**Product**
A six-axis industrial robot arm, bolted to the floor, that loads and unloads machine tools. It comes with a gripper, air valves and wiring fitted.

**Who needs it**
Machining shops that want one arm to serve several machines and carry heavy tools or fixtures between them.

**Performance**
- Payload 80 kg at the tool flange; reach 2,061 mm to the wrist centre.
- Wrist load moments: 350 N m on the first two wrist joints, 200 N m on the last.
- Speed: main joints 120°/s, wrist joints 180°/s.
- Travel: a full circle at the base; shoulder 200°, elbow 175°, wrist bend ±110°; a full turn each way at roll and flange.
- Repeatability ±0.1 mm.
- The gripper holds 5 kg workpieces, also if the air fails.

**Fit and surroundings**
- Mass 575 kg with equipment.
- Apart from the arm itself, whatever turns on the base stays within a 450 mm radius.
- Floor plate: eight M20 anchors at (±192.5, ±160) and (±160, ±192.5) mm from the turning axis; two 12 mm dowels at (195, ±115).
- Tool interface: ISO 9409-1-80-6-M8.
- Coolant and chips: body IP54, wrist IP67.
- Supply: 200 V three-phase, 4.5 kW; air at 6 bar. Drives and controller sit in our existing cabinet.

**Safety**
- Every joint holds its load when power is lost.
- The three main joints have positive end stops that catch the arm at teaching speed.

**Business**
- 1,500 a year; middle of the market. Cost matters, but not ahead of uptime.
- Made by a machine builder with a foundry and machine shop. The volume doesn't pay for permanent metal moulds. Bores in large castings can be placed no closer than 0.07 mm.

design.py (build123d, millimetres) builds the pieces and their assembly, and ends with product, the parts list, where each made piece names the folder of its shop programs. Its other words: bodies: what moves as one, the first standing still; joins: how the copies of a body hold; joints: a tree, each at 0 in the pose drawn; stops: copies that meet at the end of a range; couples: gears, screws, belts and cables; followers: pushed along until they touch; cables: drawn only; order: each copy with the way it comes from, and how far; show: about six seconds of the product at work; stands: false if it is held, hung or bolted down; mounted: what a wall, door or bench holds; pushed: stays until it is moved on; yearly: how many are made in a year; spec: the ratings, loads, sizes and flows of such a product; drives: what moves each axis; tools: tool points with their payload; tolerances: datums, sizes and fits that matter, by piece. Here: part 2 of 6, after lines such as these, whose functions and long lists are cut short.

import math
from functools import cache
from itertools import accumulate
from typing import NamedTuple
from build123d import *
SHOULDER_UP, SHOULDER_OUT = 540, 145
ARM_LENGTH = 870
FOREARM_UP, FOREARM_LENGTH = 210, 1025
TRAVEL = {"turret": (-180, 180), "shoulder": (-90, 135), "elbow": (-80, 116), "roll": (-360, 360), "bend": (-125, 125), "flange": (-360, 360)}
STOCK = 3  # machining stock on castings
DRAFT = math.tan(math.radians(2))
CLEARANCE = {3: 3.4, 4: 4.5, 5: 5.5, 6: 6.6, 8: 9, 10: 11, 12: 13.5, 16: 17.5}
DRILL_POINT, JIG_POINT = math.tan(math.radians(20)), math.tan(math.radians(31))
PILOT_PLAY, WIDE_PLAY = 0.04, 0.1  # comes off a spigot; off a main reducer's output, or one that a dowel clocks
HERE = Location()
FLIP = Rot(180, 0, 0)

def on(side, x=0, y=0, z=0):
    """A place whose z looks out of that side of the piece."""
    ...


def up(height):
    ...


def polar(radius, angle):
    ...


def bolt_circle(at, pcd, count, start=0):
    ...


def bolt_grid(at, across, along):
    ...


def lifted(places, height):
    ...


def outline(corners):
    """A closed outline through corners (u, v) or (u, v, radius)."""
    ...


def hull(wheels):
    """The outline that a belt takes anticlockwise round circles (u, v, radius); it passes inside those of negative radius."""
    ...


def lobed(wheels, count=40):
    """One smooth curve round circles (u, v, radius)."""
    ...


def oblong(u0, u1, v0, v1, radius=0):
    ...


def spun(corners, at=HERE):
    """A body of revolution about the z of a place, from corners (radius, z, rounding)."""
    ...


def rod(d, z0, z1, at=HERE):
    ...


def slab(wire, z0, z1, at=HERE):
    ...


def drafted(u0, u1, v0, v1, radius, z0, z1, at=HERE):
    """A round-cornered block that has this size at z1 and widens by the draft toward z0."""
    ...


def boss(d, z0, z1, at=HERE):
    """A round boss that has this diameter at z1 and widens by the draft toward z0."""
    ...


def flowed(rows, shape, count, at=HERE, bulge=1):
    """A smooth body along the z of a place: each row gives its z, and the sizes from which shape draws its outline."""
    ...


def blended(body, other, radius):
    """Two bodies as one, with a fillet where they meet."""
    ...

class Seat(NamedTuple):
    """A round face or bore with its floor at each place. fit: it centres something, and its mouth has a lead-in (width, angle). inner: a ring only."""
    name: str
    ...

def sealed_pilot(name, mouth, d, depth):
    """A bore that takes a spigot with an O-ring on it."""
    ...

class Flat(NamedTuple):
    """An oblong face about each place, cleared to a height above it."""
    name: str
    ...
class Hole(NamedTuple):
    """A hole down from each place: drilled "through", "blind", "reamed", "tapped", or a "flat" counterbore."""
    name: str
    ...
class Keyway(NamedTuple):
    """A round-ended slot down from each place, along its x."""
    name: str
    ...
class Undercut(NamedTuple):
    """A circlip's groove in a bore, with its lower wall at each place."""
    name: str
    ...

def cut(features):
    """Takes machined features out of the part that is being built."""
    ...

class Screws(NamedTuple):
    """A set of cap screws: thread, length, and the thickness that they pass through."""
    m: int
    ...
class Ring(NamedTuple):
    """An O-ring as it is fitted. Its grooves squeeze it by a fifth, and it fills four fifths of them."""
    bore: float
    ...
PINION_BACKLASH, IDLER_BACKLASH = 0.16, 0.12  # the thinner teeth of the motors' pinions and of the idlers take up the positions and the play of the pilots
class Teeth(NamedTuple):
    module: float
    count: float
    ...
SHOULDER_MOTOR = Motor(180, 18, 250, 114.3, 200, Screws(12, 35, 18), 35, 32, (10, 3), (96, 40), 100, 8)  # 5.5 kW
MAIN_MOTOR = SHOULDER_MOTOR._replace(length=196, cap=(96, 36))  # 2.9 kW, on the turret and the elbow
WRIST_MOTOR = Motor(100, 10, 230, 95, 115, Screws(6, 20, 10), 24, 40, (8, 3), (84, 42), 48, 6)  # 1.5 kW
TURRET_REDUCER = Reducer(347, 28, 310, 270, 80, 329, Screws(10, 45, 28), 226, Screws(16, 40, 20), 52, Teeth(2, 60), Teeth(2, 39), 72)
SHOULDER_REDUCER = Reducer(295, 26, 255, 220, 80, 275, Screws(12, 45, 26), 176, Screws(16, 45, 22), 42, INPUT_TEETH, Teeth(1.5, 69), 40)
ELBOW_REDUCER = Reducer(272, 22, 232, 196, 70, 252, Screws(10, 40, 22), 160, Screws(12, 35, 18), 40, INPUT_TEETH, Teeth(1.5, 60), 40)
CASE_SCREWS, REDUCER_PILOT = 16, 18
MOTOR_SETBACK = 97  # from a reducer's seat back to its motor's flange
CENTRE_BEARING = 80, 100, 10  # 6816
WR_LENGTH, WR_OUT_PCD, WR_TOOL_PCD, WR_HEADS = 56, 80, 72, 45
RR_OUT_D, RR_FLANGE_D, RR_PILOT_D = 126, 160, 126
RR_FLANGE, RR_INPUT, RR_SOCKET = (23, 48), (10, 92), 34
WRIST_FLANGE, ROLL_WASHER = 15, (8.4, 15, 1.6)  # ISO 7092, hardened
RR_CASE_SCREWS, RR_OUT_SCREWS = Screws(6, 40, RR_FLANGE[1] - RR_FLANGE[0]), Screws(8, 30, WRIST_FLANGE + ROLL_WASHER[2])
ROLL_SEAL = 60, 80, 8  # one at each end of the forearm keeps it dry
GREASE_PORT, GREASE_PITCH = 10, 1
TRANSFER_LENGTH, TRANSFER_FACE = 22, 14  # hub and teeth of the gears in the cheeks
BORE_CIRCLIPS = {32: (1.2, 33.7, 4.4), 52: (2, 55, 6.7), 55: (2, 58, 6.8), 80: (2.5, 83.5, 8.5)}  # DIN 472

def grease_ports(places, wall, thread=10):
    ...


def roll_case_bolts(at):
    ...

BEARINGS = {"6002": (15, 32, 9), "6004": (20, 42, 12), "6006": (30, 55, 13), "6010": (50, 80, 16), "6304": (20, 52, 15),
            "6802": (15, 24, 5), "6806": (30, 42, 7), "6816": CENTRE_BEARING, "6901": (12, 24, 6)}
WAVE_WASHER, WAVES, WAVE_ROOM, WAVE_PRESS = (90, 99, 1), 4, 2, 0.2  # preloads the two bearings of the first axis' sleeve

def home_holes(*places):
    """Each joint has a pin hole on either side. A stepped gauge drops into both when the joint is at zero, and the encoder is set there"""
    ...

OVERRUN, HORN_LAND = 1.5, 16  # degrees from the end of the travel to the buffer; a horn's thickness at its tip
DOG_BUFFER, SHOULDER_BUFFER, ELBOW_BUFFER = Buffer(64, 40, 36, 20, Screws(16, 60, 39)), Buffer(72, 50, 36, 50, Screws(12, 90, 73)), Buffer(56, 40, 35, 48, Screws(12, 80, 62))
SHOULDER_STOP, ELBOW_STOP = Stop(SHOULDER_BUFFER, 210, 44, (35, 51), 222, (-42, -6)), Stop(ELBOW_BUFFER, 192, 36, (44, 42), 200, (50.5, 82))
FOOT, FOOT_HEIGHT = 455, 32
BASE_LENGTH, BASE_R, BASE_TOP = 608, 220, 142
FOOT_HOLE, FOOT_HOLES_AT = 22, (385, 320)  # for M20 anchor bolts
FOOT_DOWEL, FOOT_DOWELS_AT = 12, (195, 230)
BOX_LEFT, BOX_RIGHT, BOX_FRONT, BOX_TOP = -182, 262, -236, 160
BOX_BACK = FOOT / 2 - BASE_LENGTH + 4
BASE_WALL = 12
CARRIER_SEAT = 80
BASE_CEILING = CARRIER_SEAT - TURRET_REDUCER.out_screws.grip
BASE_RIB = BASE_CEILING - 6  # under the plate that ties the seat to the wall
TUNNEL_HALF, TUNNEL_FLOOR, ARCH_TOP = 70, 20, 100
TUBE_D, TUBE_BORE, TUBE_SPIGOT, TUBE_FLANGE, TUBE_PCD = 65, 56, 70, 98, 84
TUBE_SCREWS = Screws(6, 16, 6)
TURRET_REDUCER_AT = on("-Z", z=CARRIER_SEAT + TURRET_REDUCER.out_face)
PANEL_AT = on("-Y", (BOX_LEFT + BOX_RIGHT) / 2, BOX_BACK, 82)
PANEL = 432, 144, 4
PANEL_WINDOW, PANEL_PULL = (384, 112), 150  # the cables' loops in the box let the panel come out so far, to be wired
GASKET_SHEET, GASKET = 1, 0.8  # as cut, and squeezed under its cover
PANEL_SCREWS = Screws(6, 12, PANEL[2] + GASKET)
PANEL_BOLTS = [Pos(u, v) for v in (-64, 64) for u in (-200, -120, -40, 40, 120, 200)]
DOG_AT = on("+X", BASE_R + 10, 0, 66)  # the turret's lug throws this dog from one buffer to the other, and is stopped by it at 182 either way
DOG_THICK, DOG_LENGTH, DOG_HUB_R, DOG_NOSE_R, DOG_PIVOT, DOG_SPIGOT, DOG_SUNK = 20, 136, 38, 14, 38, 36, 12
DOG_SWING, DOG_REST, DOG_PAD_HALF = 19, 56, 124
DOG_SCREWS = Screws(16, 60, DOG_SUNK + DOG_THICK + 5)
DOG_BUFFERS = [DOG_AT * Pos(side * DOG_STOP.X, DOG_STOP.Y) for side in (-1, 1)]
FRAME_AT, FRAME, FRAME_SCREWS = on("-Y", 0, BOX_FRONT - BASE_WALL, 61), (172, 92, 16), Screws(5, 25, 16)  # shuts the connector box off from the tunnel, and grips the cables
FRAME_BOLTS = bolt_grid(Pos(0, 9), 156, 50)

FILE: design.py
EARTH_AT, EARTH_BOSS, EARTH_SCREWS = on("-Y", -120, BOX_FRONT - 2 * BASE_WALL, 82), 24, Screws(6, 12, 2)
INNER_THREADS = [FRAME_SCREWS.tapped("frame threads", [FRAME_AT * p for p in FRAME_BOLTS]), EARTH_SCREWS.tapped("earth thread", [EARTH_AT])]
FOOT_BOLTS = [p for a, b in (FOOT_HOLES_AT, FOOT_HOLES_AT[::-1]) for p in bolt_grid(up(FOOT_HEIGHT - 2), a, b)]
DRAINS = Hole("drains", [Rot(0, 0, 45 + 90 * k) * on("+X", BASE_R + 3, 0, CARRIER_SEAT + 2) for k in range(4)], 12, 38, "blind", point=JIG_POINT)  # they empty the cup round the reducer to the outside
# The casting is held on the mill through four holes in the cup's floor, which are plugged afterwards
CLAMPING_HOLES = Hole("clamping holes", bolt_circle(up(CARRIER_SEAT - 2), 2 * BASE_R - 84, 4, 60), 8, CARRIER_SEAT - BASE_RIB, "tapped", GREASE_PITCH)
ROOM_R = BASE_R - BASE_WALL - 7  # of the cup and the cable room, at their mouths
# A cover, sunk in the foot, shuts the cable room and carries the harness. Its weep hole opens into a channel to the foot's front
BOTTOM_AT, BOTTOM_R, BOTTOM_THICK, WEEP = on("-Z", z=7.5), 212, 2, 4
BOTTOM_SCREWS = Screws(4, 8, BOTTOM_THICK + GASKET)
BOTTOM_BOLTS = bolt_circle(HERE, BOTTOM_R + ROOM_R, 16, 180 / 16)
BASE_OUTLET, SUMP_R = on("-X", -BASE_R - 9, 0, 69), 86  # old grease leaves from under the reducer
SUMP_D, SUMP_PITCH = 12, 1.5
OUTLET_WAY = [Hole("grease way", [BASE_OUTLET], SUMP_D - SUMP_PITCH, -BASE_OUTLET.position.X - SUMP_R, "blind"), Hole("grease outlet", [BASE_OUTLET], SUMP_D, 13, "tapped", SUMP_PITCH)]
TURRET_HOME = Rot(0, 0, 95)
BASE_HOME = home_holes(TURRET_HOME * on("+X", BASE_R + 1, 0, BASE_TOP - 16))
BASE_WORK = [
    Flat("foot", [FLIP * Pos(0, (BASE_LENGTH - FOOT) / 2)], 2 * BOX_RIGHT + 20, BASE_LENGTH + 20, STOCK + 1),
    Seat("cover recess", [BOTTOM_AT], 2 * BOTTOM_R + 2, BOTTOM_AT.position.Z),
    BOTTOM_SCREWS.tapped("cover threads", [BOTTOM_AT * p for p in BOTTOM_BOLTS]),
    Keyway("weep channel", [on("-Z", 0, FOOT / 2 - 5) * Rot(0, 0, 90)], 36, 11, WEEP),
    Hole("foot dowels", [on("-Z", FOOT_DOWELS_AT[0], side * FOOT_DOWELS_AT[1] / 2) for side in (-1, 1)], FOOT_DOWEL, 18, "reamed"),
    Seat("screw seats", [on("-Z", z=BASE_CEILING)], 270, STOCK + 1),
    TUBE_SCREWS.tapped("tube threads", bolt_circle(on("-Z", z=BASE_CEILING), TUBE_PCD, 4, 45)),
    Seat("carrier seat", [up(CARRIER_SEAT)], TURRET_REDUCER.out_d, 5, True),
    Seat("seat rim", [up(CARRIER_SEAT + 5)], TURRET_REDUCER.out_d + 36, STOCK + 1),
    sealed_pilot("tube bore", on("-Z", z=BASE_CEILING), TUBE_SPIGOT, CARRIER_SEAT - BASE_CEILING + STOCK + 1),
    Hole("sump", [Pos(-SUMP_R, 0, CARRIER_SEAT)], GREASE_PORT - GREASE_PITCH, CARRIER_SEAT - BASE_OUTLET.position.Z + 2, "blind"),
    Hole("carrier holes", TURRET_REDUCER.out_bolts(up(CARRIER_SEAT)), CLEARANCE[16], CARRIER_SEAT - BASE_CEILING + STOCK),
    Hole("anchor seats", lifted(FOOT_BOLTS, 16), 42, 16, "flat"),
    Hole("anchor holes", [on("-Z", p.position.X, p.position.Y) for p in FOOT_BOLTS], FOOT_HOLE, FOOT_HEIGHT + 1),
    Flat("panel face", [PANEL_AT], PANEL[0] + 40, PANEL[1] + 40, 12),
    PANEL_SCREWS.tapped("panel threads", [PANEL_AT * p for p in PANEL_BOLTS]),
    Flat("dog pad", [DOG_AT * Pos(0, 4)], 2 * DOG_PAD_HALF + 26, 160, 12),
    Seat("dog seat", [DOG_AT * up(-DOG_SUNK)], DOG_SPIGOT, DOG_SUNK, True),
    DOG_SCREWS.tapped("dog thread", [DOG_AT * up(-DOG_SUNK)]),
    *DOG_BUFFER.seats(DOG_BUFFERS),
]


@cache
def base_outside():
    half = FOOT / 2
    foot = drafted(-half, half, -half, half, 30, -STOCK, FOOT_HEIGHT)
    foot = foot.fillet(5, foot.faces().sort_by(Axis.Z)[-1].edges())
    drum = spun([(0, 10), (BASE_R + 4, 10), (BASE_R, BASE_TOP, 8), (0, BASE_TOP)])
    box = Solid.make_loft([up(z) * oblong(BOX_LEFT - grow, BOX_RIGHT + grow, BOX_BACK - 2 - grow, BOX_FRONT + grow, 14) for z, grow in ((-STOCK, 3.2), (BOX_TOP, 0))], True)
    box = box.fillet(6, box.faces().sort_by(Axis.Z)[-1].edges())
    tunnel = drafted(-84, 84, BOX_FRONT - 20, -150, 10, -STOCK, 112)
    tunnel = tunnel.fillet(9, tunnel.faces().sort_by(Axis.Z)[-1].edges())
    pad = drafted(170, DOG_AT.position.X + STOCK - 1, -DOG_PAD_HALF, DOG_PAD_HALF, 8, -STOCK, BASE_TOP - 1)
    outlet = drafted(BASE_OUTLET.position.X + 1, -BASE_R + 10, -14, 14, 4, -STOCK, BASE_OUTLET.position.Z + 14)
    web = drafted(BOX_LEFT + 14, half - 28, BOX_FRONT - 8, 8 - half, 2, -STOCK, FOOT_HEIGHT - 6)
    return foot.fuse(drum, box, tunnel, pad, outlet, web).solid()


@cache
def base_rooms():
    """The cup round the reducer, and the cable room: under the seat, through the tunnel, in the box."""
    r = ROOM_R - 3
    cup = spun([(0, BASE_CEILING - 10), (TUBE_SPIGOT / 2 - STOCK, BASE_CEILING - 10), (TUBE_SPIGOT / 2 - STOCK, CARRIER_SEAT + STOCK), (TURRET_REDUCER.out_d / 2 - STOCK, CARRIER_SEAT + STOCK),
                (TURRET_REDUCER.out_d / 2 - STOCK, CARRIER_SEAT + 5 + STOCK), (148, CARRIER_SEAT + 5 + STOCK), (160, CARRIER_SEAT - 2, 8), (r, CARRIER_SEAT - 2, 10), (ROOM_R, BASE_TOP + 1), (0, BASE_TOP + 1)])
    under = spun([(0, -STOCK - 1), (ROOM_R, -STOCK - 1), (r, BASE_RIB, 10), (144, BASE_RIB, 6), (137, BASE_CEILING - STOCK), (0, BASE_CEILING - STOCK)])
    box = slab(oblong(BOX_LEFT + BASE_WALL, BOX_RIGHT - BASE_WALL, BOX_BACK + 18, BOX_FRONT - BASE_WALL, 8), 14, BOX_TOP - BASE_WALL).cut(boss(EARTH_BOSS, -BASE_WALL - 1, 0, EARTH_AT))
    tunnel = slab(oblong(-TUNNEL_HALF, TUNNEL_HALF, TUNNEL_FLOOR, BASE_RIB - 2, 10), 150, -BOX_FRONT + 20, on("-Y"))
    window = slab(oblong(-PANEL_WINDOW[0] / 2, PANEL_WINDOW[0] / 2, -PANEL_WINDOW[1] / 2, PANEL_WINDOW[1] / 2, 12), -24, 12, PANEL_AT)
    arch = slab(oblong(-TUNNEL_HALF, TUNNEL_HALF, TUNNEL_FLOOR, ARCH_TOP, 10), BASE_R - 4, -BOX_FRONT + 20, on("-Y"))
    backs = [drafted(172, BASE_R, p.position.Y - 22, p.position.Y + 22, 8, BASE_CEILING, p.position.Z + 18) for p in DOG_BUFFERS]
    return cup.cut(*backs).solid(), under.fuse(box, tunnel, arch, window).solid()


def make_base():
    with BuildPart() as base:
        add(base_outside())
        add(base_rooms(), mode=Mode.SUBTRACT)
        cut([*BASE_WORK, CLAMPING_HOLES, DRAINS, *INNER_THREADS, *OUTLET_WAY, BASE_HOME])
    return base.part


# ================================================================ turret
SKIRT_R, SKIRT_BOTTOM, SKIRT_RIBS = 194, 147, (20, 50, 80, 110, 140, 200, 218, 236, 320, 350)
DECK_UNDER, DECK_FLOOR, DECK_RIM = 234, 252, 292
DECK_BACK, DECK_LEFT, DECK_RIGHT = -256, -204, 216
CHAMBER_R, CHAMBER_TOP = 160, 236
CENTRE_TEETH, TURRET_PINION_TEETH = Teeth(2.5, 96), Teeth(2.5, 25, PINION_BACKLASH)
TURRET_MOTOR_XY = polar(CENTRE_TEETH.pitch_r + TURRET_PINION_TEETH.pitch_r, -68)
TURRET_MOTOR_SEAT = 255  # so that this arm can lie level over the motor
TURRET_MOTOR_SCREWS = MAIN_MOTOR.screws._replace(length=30)  # their threads end short of the gear chamber
TURRET_MOTOR_AT = on("-Z", *TURRET_MOTOR_XY, TURRET_MOTOR_SEAT) * Rot(0, 0, -90)
CENTRE_BOSS_D, CENTRE_BOSS_TOP, CENTRE_BEARING_TOP = 98, 258, 240
HARNESS_PLATE_AT, HARNESS_BOLTS = up(CENTRE_BOSS_TOP + 10), [Pos(*polar(68, a)) for a in (-14, 56)]
TUBE_SEAL, TUBE_SEAL_AT = (TUBE_D, 85, 10), on("-Z", z=CENTRE_BEARING_TOP + 14)
SHOULDER_SEAT = 4
SHOULDER_REDUCER_AT = on("+X", SHOULDER_SEAT, SHOULDER_OUT, SHOULDER_UP)
SHOULDER_MOTOR_AT = SHOULDER_REDUCER_AT * up(-MOTOR_SETBACK) * Rot(0, 0, 180)
TOWER_FACE = -68
# across the tower: x, radius round the shoulder, rear foot, front foot
TOWER = [(-200, 134, -70, 70), (-196, 140, -112, 92), (-183, 145, -178, 124), (-160, 148, -222, 150), (-120, 152, -230, 164), (-84, 156, -228, 168), (-72, 156, -224, 165), (TOWER_FACE, 153, -218, 160)]
TOWER_ROOM = [(-186, 128, -70, 76), (-170, 133, -150, 116), (-150, 137, -196, 138), (-120, 140, -204, 148), (-80, 144, -200, 150)]
TOWER_WINDOW, INNER_WINDOW = (-20, 100, 292, 356), (-20, 38, 292, 326)
BUFFER_POST, BUFFER_RIB = 22, 60  # the buffers' posts stand so far off the tower, on a rib that goes so far into it
SHOULDER_BUFFERS = [on("+X", TOWER_FACE + BUFFER_POST, SHOULDER_OUT + u, SHOULDER_UP + v) for u, v in SHOULDER_STOP.spots(90, zip(TRAVEL["shoulder"], SHOULDER_STOP.horns))]
SLING_PAD = on("+Z", -136, SHOULDER_OUT + 34, 724)
SLING_EARS = [SLING_PAD * Pos(0, v) for v in (-32, 32)]
TOWER_RIB = on("-X", TOWER[0][0] - 5, -38, 360)
SKIRT_PAD_AT = 246
FOOT_PAD, SKIRT_PAD = on("-X", DECK_LEFT - 12, 98, 266), Rot(0, 0, SKIRT_PAD_AT) * on("+X", SKIRT_R + 10, 0, 214)
SPOT_FACE_D, SPOT_FACE_DEPTH = 24, 2
TURRET_PORTS = Hole("plugged threads", [FOOT_PAD * up(-SPOT_FACE_DEPTH), SKIRT_PAD], GREASE_PORT, 10, "tapped", GREASE_PITCH)  # in milled seats
SKIRT_PAD_LENGTH = SKIRT_PAD.position.Z + SPOT_FACE_D / 2 - SKIRT_BOTTOM
SKIRT_PAD_FACE = Flat("skirt pad", [SKIRT_PAD * Pos(0, (SPOT_FACE_D - SKIRT_PAD_LENGTH) / 2)], 36, SKIRT_PAD_LENGTH, STOCK + 2)
DATUM_PAD = on("+X", DECK_RIGHT + 2, -120, DECK_UNDER + 15)  # takes the runner in the foundry, and is milled flat
LEDGE_TOP = 326
LEDGE_CLAMPS = [on("+Z", x, DECK_BACK - 1, LEDGE_TOP) for x in (10, 100)]
POST_AT, POST_BOLTS = on("+Z", 172, -198, DECK_FLOOR + 4), [Pos(0, v) for v in (-20, 20)]
BRACKET_SCREWS = Screws(8, 16, 4)
CLAMP_SCREWS, NUT_CLAMP_SCREWS = (Screws(8, length, 8) for length in (20, 25))
TURRET_GREASE = [on("+Z", *polar(128, a), DECK_FLOOR + 3) for a in (8, 52)]
SHOULDER_GREASE = bolt_circle(SHOULDER_MOTOR_AT * FLIP, 216, 2)
SHOULDER_MOTOR_PILOT = Seat("shoulder motor pilot", [SHOULDER_MOTOR_AT * FLIP * up(-32)], SHOULDER_MOTOR.pilot, 32, True)
TURRET_WORK = [
    Seat("case seat", [TURRET_REDUCER_AT], TURRET_REDUCER.flange_d + 6, 16),
    sealed_pilot("case pilot", TURRET_REDUCER_AT, TURRET_REDUCER.body_d, REDUCER_PILOT + 4),
    TURRET_REDUCER.case_screws.tapped("case threads", TURRET_REDUCER.case_bolts(TURRET_REDUCER_AT)),
    Seat("bearing boss", [on("-Z", z=CENTRE_BEARING_TOP - 10)], 136, STOCK + 1),
    Seat("bearing seat", [on("-Z", z=CENTRE_BEARING_TOP + WAVE_ROOM)], CENTRE_BEARING[1], CENTRE_BEARING[2] + WAVE_ROOM, True),
    Seat("seal seat", [TUBE_SEAL_AT], TUBE_SEAL[1], 12, True),
    Flat("motor seat", [TURRET_MOTOR_AT * FLIP], 170, 170, STOCK + 1),
    Seat("motor pilot", [TURRET_MOTOR_AT * FLIP * up(-24)], MAIN_MOTOR.pilot, 24, True),
    TURRET_MOTOR_SCREWS.tapped("motor threads", MAIN_MOTOR.bolts(TURRET_MOTOR_AT * FLIP)),
    Seat("port faces", TURRET_GREASE, 34, STOCK + 1),
    *grease_ports(TURRET_GREASE, 24),
    Flat("post pad", [POST_AT], 30, 76, STOCK + 1),
    BRACKET_SCREWS.tapped("post threads", [POST_AT * p for p in POST_BOLTS]),
    Seat("clamp pads", LEDGE_CLAMPS, 34, STOCK + 1),
    CLAMP_SCREWS.tapped("clamp threads", LEDGE_CLAMPS),
    Seat("spigot face", [SHOULDER_REDUCER_AT], 316, STOCK + 1),
    sealed_pilot("shoulder pilot", SHOULDER_REDUCER_AT, SHOULDER_REDUCER.body_d, REDUCER_PILOT + 4),
    SHOULDER_REDUCER.case_screws.tapped("shoulder threads", SHOULDER_REDUCER.case_bolts(SHOULDER_REDUCER_AT)),
    Seat("buffer pads", SHOULDER_BUFFERS, 2 * SHOULDER_STOP.boss_r + 6, STOCK + 1),
    *SHOULDER_BUFFER.seats(SHOULDER_BUFFERS),
    Seat("shoulder motor seat", [SHOULDER_MOTOR_AT * FLIP], 245, STOCK + 1),
    SHOULDER_MOTOR_PILOT,
    SHOULDER_MOTOR.screws.tapped("shoulder motor threads", SHOULDER_MOTOR.bolts(SHOULDER_MOTOR_AT * FLIP)),
    *grease_ports(SHOULDER_GREASE, 36),
    Flat("datum pad", [DATUM_PAD], 70, 50, STOCK + 2),
    Seat("plug seat", TURRET_PORTS.places[:1], SPOT_FACE_D, STOCK + 1),
    SKIRT_PAD_FACE,
    Flat("sling pad", [SLING_PAD], 50, 108, STOCK + 1),
    BRACKET_SCREWS.tapped("harness plate threads", [HARNESS_PLATE_AT * p for p in HARNESS_BOLTS]),
    Hole("sling threads", SLING_EARS, 12, 20, "tapped"),
    TURRET_PORTS,
    home_holes(on("+Y", TOWER_FACE - 12, SHOULDER_OUT + TOWER[5][1] + 0.5, SHOULDER_UP), TURRET_HOME * on("+X", SKIRT_R - 2, 0, SKIRT_BOTTOM + 19)),
]


def tower_outline(r, rear, front):
    return hull([(SHOULDER_OUT, SHOULDER_UP, r), (rear, DECK_UNDER + 8, 0), (front, DECK_UNDER + 8, 0)])


def deck_outline(inset):
    return hull([(0, 0, SKIRT_R + 14 - inset), (DECK_LEFT + 60, 100, 60 - inset), (DECK_LEFT + 30, DECK_BACK + 30, 30 - inset), (DECK_RIGHT - 24, DECK_BACK + 24, 24 - inset), (DECK_RIGHT - 60, -20, 60 - inset)])


def well_outline(grow):
    left, right, back = -104 - grow, DECK_RIGHT - 15 + grow, DECK_BACK + 16 - grow
    return outline([(left, back, 12), (right, back, 12), (right, -30 - grow), (260, -30 - grow), (260, 260), (left, 260)])


def buttress_cut(shift):
    """Behind the shoulder the tower's inner face runs off to the left."""
    return slab(outline([(TOWER_FACE + 16 - shift, 20), (-130 - shift, -250), (0, -250), (0, 20)]), DECK_UNDER, 800)


@cache
def turret_outside():
    tower = flowed(TOWER, tower_outline, 14, on("+X")).cut(buttress_cut(0))
    deck = Solid.make_loft([up(DECK_UNDER) * deck_outline(0), up(DECK_RIM) * deck_outline(2)], True)
    deck = deck.fillet(5, deck.faces().sort_by(Axis.Z)[-1].edges())
    well = Solid.make_loft([up(z) * well_outline((z - DECK_FLOOR) * DRAFT) for z in (DECK_FLOOR, DECK_RIM + 1)], True)
    skirt = spun([(0, SKIRT_BOTTOM), (SKIRT_R - 3, SKIRT_BOTTOM, 4), (SKIRT_R, DECK_UNDER + 4), (0, DECK_UNDER + 4)])
    ribs = [boss(26, DECK_UNDER + 4, SKIRT_BOTTOM + 6, Pos(*polar(SKIRT_R - 4, a))) for a in SKIRT_RIBS]
    bay = boss(124, DECK_UNDER + 4, 166, Pos(*TURRET_MOTOR_XY))
    feet = [boss(40, DECK_UNDER + 4, 222, Pos(p.position.X, p.position.Y)) for p in MAIN_MOTOR.bolts(TURRET_MOTOR_AT)]
    lug = Solid.make_loft([up(z) * oblong(-DOG_AT.position.X - DOG_THICK - grow, -180, -15 - grow, 15 + grow, 5) for z, grow in ((186, 0), (DECK_UNDER, 1.7), (DECK_UNDER + 16, 1.1))], True)
    pads = [boss(CENTRE_BOSS_D, DECK_FLOOR - 2, CENTRE_BOSS_TOP), drafted(-82, 82, -82, 82, 10, -6, STOCK - 0.5, TURRET_MOTOR_AT * FLIP),
            *(boss(26, -6, STOCK - 0.5, p) for p in TURRET_GREASE), drafted(-11, 11, -32, 32, 6, -6, STOCK - 0.5, POST_AT),
            *(boss(24, DECK_UNDER - LEDGE_TOP, STOCK - 0.5, p) for p in LEDGE_CLAMPS), drafted(-30, 150, DECK_BACK + 3, DECK_BACK + 13, 4, DECK_RIM - 8, LEDGE_TOP - 6),
            *(drafted(-14, 14, -16, 16, 8, -64, STOCK - 0.5, p) for p in SLING_EARS), drafted(-11, 11, -34, 34, 4, -58, -24, SLING_PAD),
            drafted(-9, 9, -36, 36, 6, -12, 0, TOWER_RIB), drafted(-26, 26, -18, 18, 5, -24, 0, FOOT_PAD),
            Rot(0, 0, SKIRT_PAD_AT) * drafted(SKIRT_R - 10, SKIRT_R + 11, -14, 14, 4, DECK_UNDER + 4, SKIRT_BOTTOM + 6),
            *(boss(22, -18, 0, HARNESS_PLATE_AT * p) for p in HARNESS_BOLTS),
            drafted(DECK_RIGHT - 10, DATUM_PAD.position.X + STOCK - 1, -146, -94, 3, DECK_UNDER, DECK_UNDER + 30)]
    spigot = rod(300, TOWER_FACE - SHOULDER_SEAT - 6, STOCK, SHOULDER_REDUCER_AT)
    drum_room = rod(2 * SHOULDER_DRUM_R + 8, -MOTOR_SETBACK, 0, SHOULDER_REDUCER_AT)
    posts = [boss(2 * SHOULDER_STOP.boss_r, -BUFFER_POST - 14, STOCK - 0.5, p).cut(drum_room).solid() for p in SHOULDER_BUFFERS]
    return deck.cut(well).fuse(tower, skirt, *ribs, bay, *feet, lug, *pads, *posts, spigot).solid()


@cache
def turret_rooms():
    """The gear chamber over the first reducer, the shoulder's chamber and motor recess, and the hollow of the tower."""
    seat, r = TURRET_REDUCER_AT.position.Z, TURRET_REDUCER.body_d / 2 - STOCK
    chamber = spun([(0, SKIRT_BOTTOM - 1), (TURRET_REDUCER.flange_d / 2, SKIRT_BOTTOM - 1), (TURRET_REDUCER.flange_d / 2, seat - STOCK), (r, seat - STOCK), (r, seat + 28), (CHAMBER_R + 16, seat + 40, 8),
                    (CHAMBER_R + 16, CHAMBER_TOP, 10), (70, CHAMBER_TOP, 4), (62, CENTRE_BEARING_TOP - 10 - STOCK), (38, CENTRE_BEARING_TOP - 10 - STOCK), (38, CENTRE_BOSS_TOP + 6), (0, CENTRE_BOSS_TOP + 6)])
    bay = spun([(0, 190), (44, 190, 8), (MAIN_MOTOR.pilot / 2 - STOCK, 225), (MAIN_MOTOR.pilot / 2 - STOCK, TURRET_MOTOR_SEAT + 6), (0, TURRET_MOTOR_SEAT + 6)], Pos(*TURRET_MOTOR_XY))
    r, wall = SHOULDER_REDUCER.body_d / 2 - STOCK, -MOTOR_SETBACK - STOCK
    shoulder = spun([(0, STOCK + 1), (r, STOCK + 1), (r, wall + 32, 10), (SHOULDER_MOTOR.pilot / 2 - STOCK, wall + 32), (SHOULDER_MOTOR.pilot / 2 - STOCK, wall), (123, wall),
                     (126, -212), (0, -212)], SHOULDER_REDUCER_AT)
    hollow = flowed(TOWER_ROOM, tower_outline, 8, on("+X")) & slab(outline([(-220, DECK_FLOOR + 12, 20), (215, DECK_FLOOR + 12, 20), (215, 440), (100, 440), (100, 556), (-220, 556)]), -200, -60, on("+X"))
    rear, front = ((SHOULDER_REDUCER_AT.inverse() * p).position for p in SHOULDER_BUFFERS)
    waist, r = (rear + front).normalized() * (SHOULDER_STOP.circle + 26), SHOULDER_STOP.boss_r - 4
    rib = slab(hull([(0, 0, 18), (rear.X, rear.Y, r), (waist.X, waist.Y, -12), (front.X, front.Y, r)]), -BUFFER_RIB, 0, on("+X", TOWER_FACE, SHOULDER_OUT, SHOULDER_UP))
    hollow = hollow.cut(rod(276, -210, 0, SHOULDER_REDUCER_AT), buttress_cut(13), rib)
    feet = [boss(30, CHAMBER_TOP + 1, CENTRE_BEARING_TOP - 10, Pos(p.position.X, p.position.Y)) for p in MAIN_MOTOR.bolts(TURRET_MOTOR_AT) if p.position.Y > TURRET_MOTOR_XY[1]]
    window = slab(oblong(*INNER_WINDOW, 16), -206, TOWER_FACE + 2, on("+X"))
    return chamber.fuse(bay).cut(*feet).solid(), shoulder, hollow.fuse(window, slab(oblong(*TOWER_WINDOW, 26), -206, -160, on("+X"))).solid()


def make_turret():
    with BuildPart() as turret:
        add(turret_outside())
        add(turret_rooms(), mode=Mode.SUBTRACT)
        cut(TURRET_WORK)
    return turret.part


# ================================================================ lower arm
ELBOW_SEAT = 45  # the seam between the elbow housing and the arm
ARM_WALL = 9
# along the arm: z, left, right, rear, front, and where the ridge runs on the rear face
BEAM = [(20, -52, 92, 150, 150, 40), (110, -56, 118, 128, 140, 56), (190, -60, 126, 88, 130, 66), (260, -64, 128, 70, 120, 72), (340, -66, 128, 70, 112, 76), (440, -64, 128, 84, 106, 80),
        (520, -52, 130, 96, 104, 84), (580, -8, 132, 100, 102, 90), (640, 42, 134, 104, 102, 98), (700, 51, 136, 108, 106, 102), (790, 53, 134, 110, 110, 102), (850, 54, 124, 112, 112, 96)]
SHOULDER_FLOOR = SHOULDER_SEAT + SHOULDER_REDUCER.out_face
ELBOW_FLOOR = ELBOW_SEAT + ELBOW_REDUCER.out_face
SHOULDER_HUB, ELBOW_HUB = on("+X"), on("+X", z=ARM_LENGTH)
SHOULDER_DRUM_R, ELBOW_DRUM_R = 169, 160
SCOOP_AT, SCOOP_D = on("-X", -22, -12, 505), 104
SCOOP_SCREWS = Screws(5, 10, 2)
SCOOP_PCD, CORE_HOLE = 80, 62
DUCT_FACE, DUCT_FROM, DUCT_TO, DUCT_BOLTS_Y = 134, 215, 560, 46
DUCT_SCREWS = Screws(6, 12, 2)
DUCT_BOLTS = [on("+X", DUCT_FACE, side * DUCT_BOLTS_Y, z) for side in (-1, 1) for z in (DUCT_FROM + 25, DUCT_TO - 25)]
ARM_CLAMP, DUCT_CLAMP = on("+X", DUCT_FACE + 6, -20, 620), on("+X", DUCT_FACE, 0, DUCT_FROM - 25)  # the second holds the conduit clear of the duct's mouth
ARM_EARTH = on("+X", DUCT_FACE + 6, 40, 600)
ARM_PADS, ARM_PAD_D = [*DUCT_BOLTS, ARM_CLAMP, DUCT_CLAMP, ARM_EARTH], 26
ARM_HOME = home_holes(on("+Y", TOWER_FACE + 22, SHOULDER_DRUM_R), on("-Y", ELBOW_SEAT + 14, -ELBOW_DRUM_R, ARM_LENGTH))
MARK_PAD = on("-Z", -28, 0, -SHOULDER_DRUM_R - 2)  # takes the runner in the foundry, and then the mark of the home position
HUB_RELIEF, HUB_PORT, HUB_PORTS_APART = 100, 8, 56  # old grease leaves by two ports in each hub
HUB_PORTS = [p for hub, floor, r in ((SHOULDER_HUB, SHOULDER_FLOOR, SHOULDER_REDUCER), (ELBOW_HUB, ELBOW_FLOOR, ELBOW_REDUCER)) for p in bolt_circle(hub * up(floor + r.out_screws.grip), HUB_PORTS_APART, 2)]
DRUM_PORT = up(ARM_LENGTH) * Rot(8.5, 0, 0) * on("-Y", ELBOW_SEAT + 21, -ELBOW_DRUM_R - 1)  # a plugged port into the dry room round the reducer
DRUM_STUD, STUD_D = on("-Y", 134, -145, ARM_LENGTH + 55), 18  # a plugged thread in a faced boss
DRUM_THREADS = [Hole("inspection port", [DRUM_PORT], GREASE_PORT, 20, "tapped", GREASE_PITCH), Hole("plugged thread", [DRUM_STUD], GREASE_PORT, 10, "tapped", GREASE_PITCH)]
HUB_THREADS = Hole("grease outlets", HUB_PORTS, HUB_PORT, SHOULDER_REDUCER.out_screws.grip - 2, "tapped", GREASE_PITCH)


def hub_work(name, hub, floor, r):
    grip = r.out_screws.grip
    return [Seat(name + " seat", [hub * up(floor) * FLIP], r.out_d, 5, True, HUB_RELIEF), Seat(name + " seat rim", [hub * up(floor - 5) * FLIP], r.out_d + 26, STOCK + 1),
            Seat(name + " screw seats", [hub * up(floor + grip)], r.out_pcd + 36, STOCK + 1, inner=r.out_pcd - 36),
            Hole(name + " holes", r.out_bolts(hub * up(floor + grip)), CLEARANCE[r.out_screws.m], grip + STOCK)]


ARM_WORK = [
    *hub_work("shoulder", SHOULDER_HUB, SHOULDER_FLOOR, SHOULDER_REDUCER),
    *hub_work("elbow", ELBOW_HUB, ELBOW_FLOOR, ELBOW_REDUCER),
    Seat("cover seat", [SCOOP_AT], SCOOP_D - 8, STOCK + 1),
    SCOOP_SCREWS.tapped("cover threads", bolt_circle(SCOOP_AT, SCOOP_PCD, 4, 45)),
    Seat("duct pads", ARM_PADS, 40, STOCK + 3),
    DUCT_SCREWS.tapped("duct threads", DUCT_BOLTS),
    CLAMP_SCREWS.tapped("clamp threads", [ARM_CLAMP, DUCT_CLAMP]),
    EARTH_SCREWS.tapped("earth thread", [ARM_EARTH]),
    Flat("mark pad", [MARK_PAD], 60, 60, STOCK + 1),
    Flat("plug seat", [DRUM_STUD], STUD_D + 1, STUD_D + 1, STOCK + 1),
]


def beam_outline(left, right, rear, front, ridge, edge=1.0):
    """Widest on the parting, y = 0, with a ridge along the rear face."""
    wide = right - left
    return outline([(right, 0, 300), (right - 3, front - 0.16 * wide, 0.12 * wide * edge), (right - 0.2 * wide, front, 0.12 * wide * edge), (left + 4, front - 3, 0.17 * wide * edge), (left, 0, 300),
                    (left + 4, 0.08 * wide - rear, 0.2 * wide * edge), (ridge, -rear, 9), (right - 3, 0.2 * wide - rear, 12 * edge)])


def drum(hub, r, left, right, rim):
    """A hub's barrel, domed toward its right."""
    return spun([(0, left), (r - 2, left, 4), (r, left + 30), (r, right - 34, 36), (rim, right, 24), (0, right)], hub)


def cup(hub, r, left, right, floor, reducer):
    """The room round a reducer, and the dish in which its screws sit."""
    seat, top, ring = reducer.out_d / 2 - STOCK, floor + reducer.out_screws.grip + STOCK, reducer.out_pcd / 2
    return [spun([(0, left - 2), (r, left - 2), (r - 3, floor - 2, 12), (seat + 20, floor - 2, 3), (seat + 12, floor - 5 - STOCK), (seat, floor - 5 - STOCK), (seat, floor - STOCK),
                  (HUB_RELIEF / 2 + 8, floor - STOCK), (HUB_RELIEF / 2, floor + 5, 4), (0, floor + 5)], hub),
            spun([(0, top - 4), (ring - 26, top - 4, 5), (ring - 15, top), (ring + 15, top), (ring + 20, top - 4, 3), (ring + 27, top - 4, 4), (ring + 32, right + 12), (0, right + 12)], hub)]


def horns(stop, hub, way):
    """A stop's two horns, as one bar through the beam that is thickest on the parting. way: where the beam runs from that hub."""
    def section(y, near, far, grow):
        return Plane.XZ.offset(-y) * oblong(stop.across[0] - grow, stop.across[1] + grow, *sorted(hub.position.Z + way * z for z in (near, far)), 3)

    rear, front = (section(side * y, z, z + HORN_LAND, 0) for side, angle in zip((-1, 1), stop.horns) for z, y in [polar(stop.tip, angle)])
    return Solid.make_loft([rear, section(0, 0, 1.5 * stop.tip, 3), front], True)


@cache
def arm_outside():
    beam = flowed(BEAM, beam_outline, 24)
    pads = [*(boss(ARM_PAD_D, -50, STOCK - 0.5, p) for p in ARM_PADS), boss(48, -8, STOCK - 0.5, MARK_PAD), spun([(0, -6), (18, -6), (12, 0), (0, 0)], DRUM_PORT), boss(STUD_D, -38, STOCK - 0.5, DRUM_STUD)]
    beam = blended(beam, drum(SHOULDER_HUB, SHOULDER_DRUM_R, TOWER_FACE + 6, 132, 138), 10)
    return blended(beam, drum(ELBOW_HUB, ELBOW_DRUM_R, ELBOW_SEAT + 2, 150, 126), 10).fuse(*pads, horns(SHOULDER_STOP, SHOULDER_HUB, 1), horns(ELBOW_STOP, ELBOW_HUB, -1)).solid()

@cache
def arm_rooms():
    """The hollow of the beam with its three core holes, and the cups and dishes of both hubs."""
    rows = [(z, left + ARM_WALL * (1.5 if 500 < z < 650 else 1), right - ARM_WALL, rear - ARM_WALL, front - ARM_WALL, ridge) for z, left, right, rear, front, ridge in BEAM[1:-1]]
    hollow = flowed(rows, lambda *sizes: beam_outline(*sizes, 0.8), 20)
    hollow = hollow.cut(rod(2 * SHOULDER_DRUM_R + 2, -80, 160, SHOULDER_HUB), rod(2 * ELBOW_DRUM_R + 2, -80, 160, ELBOW_HUB), rod(SCOOP_D + 20, -14, 60, SCOOP_AT),
                        *(rod(28, -24, 0, p) for p in ARM_PADS))
    scoop = spun([(0, -24), (CORE_HOLE / 2, -24), (CORE_HOLE / 2, STOCK - 0.5), (SCOOP_D / 2, STOCK - 0.5, 4), (SCOOP_D / 2 + 4, 50), (0, 50)], SCOOP_AT)
    holes = [rod(CORE_HOLE - 12, -30, 8, on("+X", DUCT_FACE, 4, z)) for z in (320, 460)]
    return (hollow.fuse(scoop, *holes).solid(), *cup(SHOULDER_HUB, SHOULDER_DRUM_R - 13, TOWER_FACE + 6, 132, SHOULDER_FLOOR, SHOULDER_REDUCER),
            *cup(ELBOW_HUB, ELBOW_DRUM_R - 13, ELBOW_SEAT + 2, 150, ELBOW_FLOOR, ELBOW_REDUCER))


def make_lower_arm():
    with BuildPart() as arm:
        add(arm_outside())
        add(arm_rooms(), mode=Mode.SUBTRACT)
        cut([*ARM_WORK, HUB_THREADS, *DRUM_THREADS, ARM_HOME])
    return arm.part


# ================================================================ elbow housing; its origin lies on the forearm's axis, over the elbow
ELBOW_REDUCER_AT = on("+X", ELBOW_SEAT, 0, -FOREARM_UP)
ELBOW_MOTOR_AT = ELBOW_REDUCER_AT * up(-MOTOR_SETBACK)
GEARBOX_BACK, GEARBOX_WALL, GEARBOX_FRONT = 230, 18, 405
MOTOR_CIRCLE = 102
WRIST_MOTORS_AT = {"roll": on("+Y", -MOTOR_CIRCLE, GEARBOX_BACK, 0) * Rot(0, 0, -90), "bend": on("+Y", MOTOR_CIRCLE, GEARBOX_BACK, 0) * Rot(0, 0, 90), "flange": on("+Y", 0, GEARBOX_BACK, MOTOR_CIRCLE) * Rot(0, 0, -90)}
FOREARM_SPIGOT, FOREARM_FLANGE_D, FOREARM_PCD = 150, 200, 176
FOREARM_SCREWS = Screws(10, 35, 18)
FOREARM_BOLTS = bolt_circle(on("+Y", y=GEARBOX_FRONT), FOREARM_PCD, 10, 18)
FOREARM_DOWEL = on("+Y", y=GEARBOX_FRONT) * Pos(FOREARM_PCD / 2, 0)
# along the gearbox: y, then place and radius of the side lobes, of the top lobe, and of the keel
GEARBOX = [(GEARBOX_BACK - STOCK, 102, 69, 102, 69, 4, 84), (270, 102, 66, 102, 68, 4, 86), (305, 102, 57, 84, 68, 4, 87), (338, 101, 52, 50, 74, 4, 88), (362, 62, 68, 24, 84, 4, 91),
           (384, 14, 90, 9, 92, 5, 94), (GEARBOX_FRONT + STOCK, 4, 97, 4, 97, 4, 97)]
GEARBOX_ROOM = [(GEARBOX_BACK + GEARBOX_WALL, 102, 50, 102, 52, 4, 73), (280, 102, 50, 100, 53, 4, 74), (305, 102, 45, 78, 58, 4, 75), (338, 98, 42, 42, 64, 4, 75), (356, 50, 60, 18, 70, 4, 75), (370, 4, 74, 4, 74, 4, 74)]
NECK = [(-40, -130, 16), (-20, -330, 16), (146, -248, 60), (356, -94, 20), (360, -40, 10), (236, -58, 10), (60, -70, 30)]  # the web from the drum to the gearbox, seen from the side
NECK_LEFT, NECK_RIGHT = -40, 38
KEEL = [(10, -372, 20), (150, -316, 200), (350, -160, 60), (376, -64, 12), (236, -64, 12), (60, -110, 12)]  # it passes on the left of the lower arm
KEEL_LEFT, KEEL_RIGHT = -72, -30
NECK_ROUND, KEEL_ROUND = 46, 32  # along their lower edges on the right: the folded lower arm crushes its buffer before it reaches them
NECK_ROOMS = [([(180, -190, 8), (284, -110, 8), (190, -100, 10)], 0, NECK_RIGHT + 1), ([(140, -232), (316, -104, 8), (230, -80, 8), (120, -100)], -24, 14),
              ([(130, -238), (310, -108, 8), (236, -90, 8), (90, -122)], KEEL_LEFT + 14, -20)]  # its core's mouth, and the hollows of neck and keel: outline, left, right
TOP_PAD, SIDE_PAD, REAR_PAD = on("+Z", 0, 264, 187), on("-X", -178, 266, 0), on("+Z", 4, -92, -6)
TOP_BOLTS, SIDE_BOLTS, REAR_BOLTS = bolt_grid(TOP_PAD, 56, 32), bolt_grid(SIDE_PAD, 36, 40), bolt_grid(REAR_PAD, 30, 24)
BUFFER_DROP, BUFFER_BOSS, BOSS_FOOT = 5, 78, (150, 72)  # the buffers' bosses: how far their faces lie behind the seam, and how deep they are; radius and angle at which the second's gusset runs into the drum
ELBOW_BUFFERS = [ELBOW_REDUCER_AT * Pos(*spot, -BUFFER_DROP) for spot in ELBOW_STOP.spots(270, zip(TRAVEL["elbow"], ELBOW_STOP.horns[::-1]))]  # the second comes off when the bend motor is changed
ELBOW_MOTOR_PILOT = Seat("elbow motor pilot", [ELBOW_MOTOR_AT * FLIP * up(-32)], MAIN_MOTOR.pilot, 32, True)
ELBOW_GREASE = bolt_circle(ELBOW_MOTOR_AT * FLIP, 228, 2, 70)
GEARBOX_GREASE = [on("-Y", side * 72, GEARBOX_BACK, 72) for side in (-1, 1)]
ELBOW_HOME = home_holes(on("-Y", ELBOW_SEAT - 12, -ELBOW_DRUM_R, -FOREARM_UP))
ELBOW_WORK = [
    Seat("case seat", [ELBOW_REDUCER_AT], 2 * ELBOW_DRUM_R + 110, STOCK + 1),
    sealed_pilot("case pilot", ELBOW_REDUCER_AT, ELBOW_REDUCER.body_d, REDUCER_PILOT + 4),
    ELBOW_REDUCER.case_screws.tapped("case threads", ELBOW_REDUCER.case_bolts(ELBOW_REDUCER_AT)),
    Seat("buffer pads", ELBOW_BUFFERS, 2 * ELBOW_STOP.boss_r + 6, BUFFER_DROP + 1),
    *ELBOW_BUFFER.seats(ELBOW_BUFFERS),
    Seat("elbow motor seat", [ELBOW_MOTOR_AT * FLIP], 256, STOCK + 1),
    ELBOW_MOTOR_PILOT,
    MAIN_MOTOR.screws.tapped("elbow motor threads", MAIN_MOTOR.bolts(ELBOW_MOTOR_AT * FLIP)),
    *grease_ports(ELBOW_GREASE, 40),
    Flat("side pad", [SIDE_PAD], 90, 90, STOCK + 1),
    Hole("side threads", SIDE_BOLTS, 8, 16, "tapped"),
    Flat("wrist motor seats", [on("-Y", y=GEARBOX_BACK) * Rot(0, 0, a) * Pos(MOTOR_CIRCLE + 44, 0) for a in (0, 90, 180)], 200, 114, STOCK + 1, 31.5),
    Seat("wrist motor pilots", [at * FLIP * up(-GEARBOX_WALL - 2) for at in WRIST_MOTORS_AT.values()], WRIST_MOTOR.pilot, GEARBOX_WALL + 2, True),
    WRIST_MOTOR.screws.tapped("wrist motor threads", [p for at in WRIST_MOTORS_AT.values() for p in WRIST_MOTOR.bolts(at * FLIP)]),
    Hole("port faces", lifted(GEARBOX_GREASE, STOCK + 1), 20, STOCK + 1, "flat"),
    *grease_ports(GEARBOX_GREASE, GEARBOX_WALL + 4),
    Seat("forearm face", [on("+Y", y=GEARBOX_FRONT)], FOREARM_FLANGE_D + 24, STOCK + 1),
    sealed_pilot("forearm pilot", on("+Y", y=GEARBOX_FRONT), FOREARM_SPIGOT, 30),
    FOREARM_SCREWS.tapped("forearm threads", FOREARM_BOLTS),
    Hole("forearm dowel", [FOREARM_DOWEL], 8, 12, "reamed"),
    Flat("top pad", [TOP_PAD], 110, 80, STOCK + 1),
    Hole("top threads", TOP_BOLTS, 8, 16, "tapped"),
    Flat("rear pad", [REAR_PAD * Pos(0, -6)], 110, 68, STOCK + 1),
    Hole("rear threads", REAR_BOLTS, 12, 20, "tapped"),
]


def gearbox_outline(side, side_r, top, top_r, keel, keel_r):
    return lobed([(side, 0, side_r), (0, top, top_r), (-side, 0, side_r), (0, -keel, keel_r)])


def eased(web, ends, right, radius):
    """A web with the right edge between two of its corners rounded off."""
    start, end = (Vector(0, *corner[:2]) for corner in ends)
    return web & slab(outline([(-200, -400), (right + 1, -400), (right + 1, 1, radius), (-200, 1)]), -400, 400, Location(Plane(start, (1, 0, 0), end - start)))


@cache
def elbow_outside():
    face = -MOTOR_SETBACK - STOCK
    barrel = spun([(0, face), (124, face, 3), (128, face + 16, 8), (ELBOW_DRUM_R - 3, face + 32, 12), (ELBOW_DRUM_R, -ELBOW_SEAT), (ELBOW_DRUM_R - 1, STOCK), (0, STOCK)], ELBOW_REDUCER_AT)
    gearbox = flowed(GEARBOX, gearbox_outline, 12, on("+Y"), 0)
    webs = [slab(outline(NECK), NECK_LEFT, NECK_RIGHT, on("+X")), slab(outline(KEEL), KEEL_LEFT, KEEL_RIGHT, on("+X"))]
    neck, keel = (web.fillet(9, web.faces().sort_by(Axis.X)[0].edges() + web.faces().sort_by(Axis.X)[-1].edges()) for web in webs)
    neck = eased(neck, NECK[2:4], NECK_RIGHT, NECK_ROUND)
    keel = eased(keel, KEEL[1:3], KEEL_RIGHT, KEEL_ROUND).cut(rod(262, face - 30, face + 2, ELBOW_REDUCER_AT))
    pads = [drafted(-42, 42, -28, 28, 10, -50, STOCK - 0.5, TOP_PAD), drafted(-30, 30, -32, 32, 10, -30, STOCK - 0.5, SIDE_PAD),
            drafted(-28, 32, -26, 48, 8, -100, STOCK - 0.5, REAR_PAD)]
    upper = (ELBOW_REDUCER_AT.inverse() * ELBOW_BUFFERS[1]).position
    bosses = [rod(2 * ELBOW_STOP.boss_r, -BUFFER_BOSS, STOCK - 0.5, ELBOW_BUFFERS[0]),
              slab(hull([(upper.X, upper.Y, ELBOW_STOP.boss_r), (upper.X - 20, BOSS_FOOT[0] - 20, 0), (*polar(*BOSS_FOOT), 0)]), -BUFFER_BOSS, STOCK - 0.5, ELBOW_REDUCER_AT * up(-BUFFER_DROP))]
    return barrel.fuse(neck, keel, gearbox, *pads, *bosses).solid()


@cache
def elbow_rooms():
    """The elbow's chamber, the gearbox with its four mouths, the hollow of the neck, and the buffers' seats."""
    r, face = ELBOW_REDUCER.body_d / 2 - STOCK, -MOTOR_SETBACK - STOCK
    chamber = spun([(0, STOCK + 1), (r, STOCK + 1), (r, -30, 3), (ELBOW_DRUM_R - 16, -32, 8), (ELBOW_DRUM_R - 17, face + 36, 10), (r, face + 32, 10), (MAIN_MOTOR.pilot / 2 - STOCK, face + 32),
                    (MAIN_MOTOR.pilot / 2 - STOCK, face - 1), (0, face - 1)], ELBOW_REDUCER_AT)
    chamber = chamber.fuse(slab(oblong(-14, 6, -12, 26, 6), -130, -44, REAR_PAD)).solid()
    mouths = [rod(WRIST_MOTOR.pilot - 2 * STOCK, -STOCK - 1, GEARBOX_WALL + 4, at) for at in WRIST_MOTORS_AT.values()]
    r, front = FOREARM_SPIGOT / 2, GEARBOX_FRONT + STOCK + 1
    throat = spun([(0, 344), (r - 12, 344), (r + 7, 352), (r + 7, 373), (r - STOCK, 380), (r - STOCK, front), (0, front)], on("+Y"))
    gears = flowed(GEARBOX_ROOM, gearbox_outline, 10, on("+Y"), 0).fuse(*mouths, throat)
    mouth, neck, keel = (slab(outline(corners), left, right, on("+X")) for corners, left, right in NECK_ROOMS)
    hollow = neck.fuse(keel).cut(rod(2 * ELBOW_DRUM_R, -140, 0, ELBOW_REDUCER_AT), rod(2 * ELBOW_STOP.boss_r - 2, -BUFFER_BOSS, 0, ELBOW_BUFFERS[0])).fuse(mouth)
    return chamber, gears.solid(), hollow.solid(), *(rod(ELBOW_BUFFER.bush - 2 * STOCK, STOCK - ELBOW_BUFFER.sunk, STOCK + 1, p) for p in ELBOW_BUFFERS)


def make_elbow_housing():
    with BuildPart() as housing:
        add(elbow_outside())
        add(elbow_rooms(), mode=Mode.SUBTRACT)
        cut([*ELBOW_WORK, ELBOW_HOME])
    return housing.part


# ================================================================ forearm, along z from its flange
WRIST_BACK = 212
FOREARM_AT = on("+Y", y=GEARBOX_FRONT)
ROLL_REDUCER_AT = on("-Y", y=FOREARM_LENGTH - WRIST_BACK)
FOREARM_END = FOREARM_LENGTH - WRIST_BACK - RR_FLANGE[1] - GEARBOX_FRONT
FOREARM_HUB, FOREARM_HUB_D = -69.5, 104
FOREARM_NECK_D = 156  # the seat of the flange's screws is turned down to this
ROLL_BEARING_AT = -57
FOREARM_WEB = 312, 330  # shuts the roll reducer's grease in
ROLL_SEALS_AT = [up(ROLL_BEARING_AT - 3.5) * FLIP, up(FOREARM_WEB[1] - ROLL_SEAL[2] - 2)]
FOREARM_OUTLET = on("-Y", 0, -RR_FLANGE_D / 2 + 0.5, FOREARM_WEB[1] + 7)
FOREARM_RING, FOREARM_RING_AT = Ring(145, 3), -5.5
FOREARM_SKIN = [(74, FOREARM_SCREWS.grip + STOCK + 0.5, 3), (72, 60, 200), (52, 235, 120), (54, 278, 40), (78, 322, 30), (RR_FLANGE_D / 2, FOREARM_END + STOCK)]
FOREARM_HOLLOW = [(RR_PILOT_D / 2 - STOCK, FOREARM_END + STOCK + 1), (RR_PILOT_D / 2 - STOCK, FOREARM_WEB[1], 2), (ROLL_SEAL[1] / 2 - 4, FOREARM_WEB[1]), (ROLL_SEAL[1] / 2 - 4, FOREARM_WEB[0], 2),
                  (59, FOREARM_WEB[0], 4), (45, 282, 40), (43, 235, 120), (63, 60, 200), (63, 4, 10), (35, -24, 10), (35, FOREARM_HUB - STOCK - 1)]
FOREARM_TURNED = [
    Seat("hub face", [FLIP * up(-FOREARM_HUB)], 140, STOCK + 1),
    Seat("hub", [FLIP * up(14)], 220, -FOREARM_HUB, inner=FOREARM_SPIGOT - WIDE_PLAY),
    Seat("spigot and flange face", [FLIP], 220, 20, inner=FOREARM_SPIGOT - WIDE_PLAY),
    Seat("ring groove", [up(FOREARM_RING.groove(FOREARM_RING_AT)[1])], FOREARM_SPIGOT + 2, 1.3 * FOREARM_RING.cord, inner=FOREARM_RING.bore),
    Seat("bearing seat", [FLIP * up(-ROLL_BEARING_AT - BEARINGS["6010"][2])], BEARINGS["6010"][1], ROLL_BEARING_AT + BEARINGS["6010"][2] - FOREARM_HUB, True),
    Undercut("circlip groove", [FLIP * up(-ROLL_BEARING_AT)], BORE_CIRCLIPS[80][1], BORE_CIRCLIPS[80][0] + 0.1, 80),
    Seat("screw seats", [up(FOREARM_SCREWS.grip)], 220, STOCK + 1, inner=FOREARM_NECK_D),
    Seat("reducer face", [up(FOREARM_END)], 180, STOCK + 1),
    sealed_pilot("reducer pilot", up(FOREARM_END), RR_PILOT_D, 16),
    Seat("seal seat", ROLL_SEALS_AT[1:], ROLL_SEAL[1], ROLL_SEAL[2] + 2, True),
]
FOREARM_HOLES = [
    FOREARM_SCREWS.clear("flange holes", bolt_circle(up(FOREARM_SCREWS.grip), FOREARM_PCD, 10, 18)),
    Hole("dowel hole", [FLIP * Pos(FOREARM_PCD / 2, 0)], 8, 11, "reamed", beyond=0),
    RR_CASE_SCREWS.tapped("reducer threads", roll_case_bolts(up(FOREARM_END))),
    *grease_ports([FOREARM_OUTLET], 21, 12),
    home_holes(on("+Y", 0, RR_FLANGE_D / 2, FOREARM_END - 10)),
]


def forearm_outside():
    r = FOREARM_FLANGE_D / 2
    return spun([(0, FOREARM_HUB - STOCK), (FOREARM_HUB_D / 2, FOREARM_HUB - STOCK), (FOREARM_HUB_D / 2 + 1, -32, 10), (FOREARM_SPIGOT / 2 + STOCK - 8, -14, 3), (FOREARM_SPIGOT / 2 + STOCK, -10), (FOREARM_SPIGOT / 2 + STOCK, -STOCK - 1),
                 (r, 0.5 - STOCK), (r, FOREARM_SCREWS.grip + STOCK - 1), *FOREARM_SKIN, (0, FOREARM_END + STOCK)])


def forearm_room():
    return spun([(0, FOREARM_HOLLOW[0][1]), *FOREARM_HOLLOW, (0, FOREARM_HOLLOW[-1][1])])


def make_forearm():
    with BuildPart() as forearm:
        add(forearm_outside())
        add(forearm_room(), mode=Mode.SUBTRACT)
        cut(FOREARM_TURNED)
        cut(FOREARM_HOLES)
    return forearm.part


# ================================================================ wrist body; its origin is the wrist centre
FORK = 56  # half the gap between the cheeks
RIGHT_FACE, LEFT_FACE = 136, -104
RIGHT_R, LEFT_R, CHEEK_R, RIM = 93, 66, 55, 12
RIGHT_INNER_R, RIGHT_SWELL = 80, (63, 76)  # the right cheek is bevelled toward the fork, to clear the tilting housing
CROSS_TEETH, IDLER_TEETH, TRANSFER_TEETH = Teeth(2, 30), (Teeth(2, 26, IDLER_BACKLASH), Teeth(2, 36, IDLER_BACKLASH)), (Teeth(2, 68), Teeth(2, 48))  # right and left
IDLER_BACK = [wheel.pitch_r + idler.pitch_r for wheel, idler in zip(TRANSFER_TEETH, IDLER_TEETH)]
CROSS_BACK = IDLER_BACK[0] + IDLER_TEETH[0].pitch_r + CROSS_TEETH.pitch_r
CARTRIDGE_D, CARTRIDGE_LENGTH, CARTRIDGE_FLANGE_D, CARTRIDGE_PCD, NOSE_D = 66, 46, 84, 75, 48
CARTRIDGE_SCREWS = Screws(5, 16, 8)
BEND_OUT_FACE = 50
RIGHT_HUB, LEFT_HUB = BEND_OUT_FACE + WR_LENGTH + 2, 76  # where the transfer gears' hubs begin
BEND_REDUCER_AT = on("+X", BEND_OUT_FACE)
CARTRIDGES_AT = [on("+X", RIGHT_HUB - CARTRIDGE_LENGTH, -CROSS_BACK), on("-X", CARTRIDGE_LENGTH - LEFT_HUB, -CROSS_BACK)]
CARTRIDGE_SEATS = lifted(CARTRIDGES_AT, CARTRIDGE_LENGTH - CARTRIDGE_SCREWS.grip)
IDLERS_AT = [on("+X", RIGHT_HUB + TRANSFER_LENGTH - TRANSFER_FACE, -IDLER_BACK[0]), on("-X", TRANSFER_FACE - TRANSFER_LENGTH - LEFT_HUB, -IDLER_BACK[1])]
IDLER_SPIGOT = 14, 6
IDLER_SCREWS = Screws(6, 30, 18.6)
RING_D, RING_DEPTH, CARTRIDGE_DEPTH, MITRE_ROOM = 68, 20, 28, 71
SUPPORT_SEAL, SUPPORT_AT = (80, 95, 8), on("-X", -FORK - 3)
SUPPORT_SHOULDER = SUPPORT_SEAL[2] + 1
SUPPORT_DEPTH = SUPPORT_SHOULDER + CENTRE_BEARING[2]
TIP_BEARING = 39, 39 + BEARINGS["6901"][2]  # beyond the apex: it carries the inner shaft's end
COVER_THICK = 6
COVER_SCREWS = Screws(5, 16, COVER_THICK + GASKET)
WRIST_FLANGE_AT = on("+Y", y=WRIST_FLANGE - WRIST_BACK)
WRIST_FLANGE_R = 68
CROSS_WAIST, CROSS_END = (41.5, 34), (50, 43)  # the tube between the cheeks: the radius under the roll screws and how far it runs to each side; the radius at the cheeks and where it begins
ROOT_FROM, ROOT_FLARE = 13, 45  # the tube's section runs back to the flange as a root, which flares from the rim into the cheeks: from the roll face, and its angle
WRIST_HOME = home_holes(on("+Z", 0, 8 - WRIST_BACK, WRIST_FLANGE_R + 0.5), on("+Z", -FORK - 14, 0, LEFT_R + 0.5))
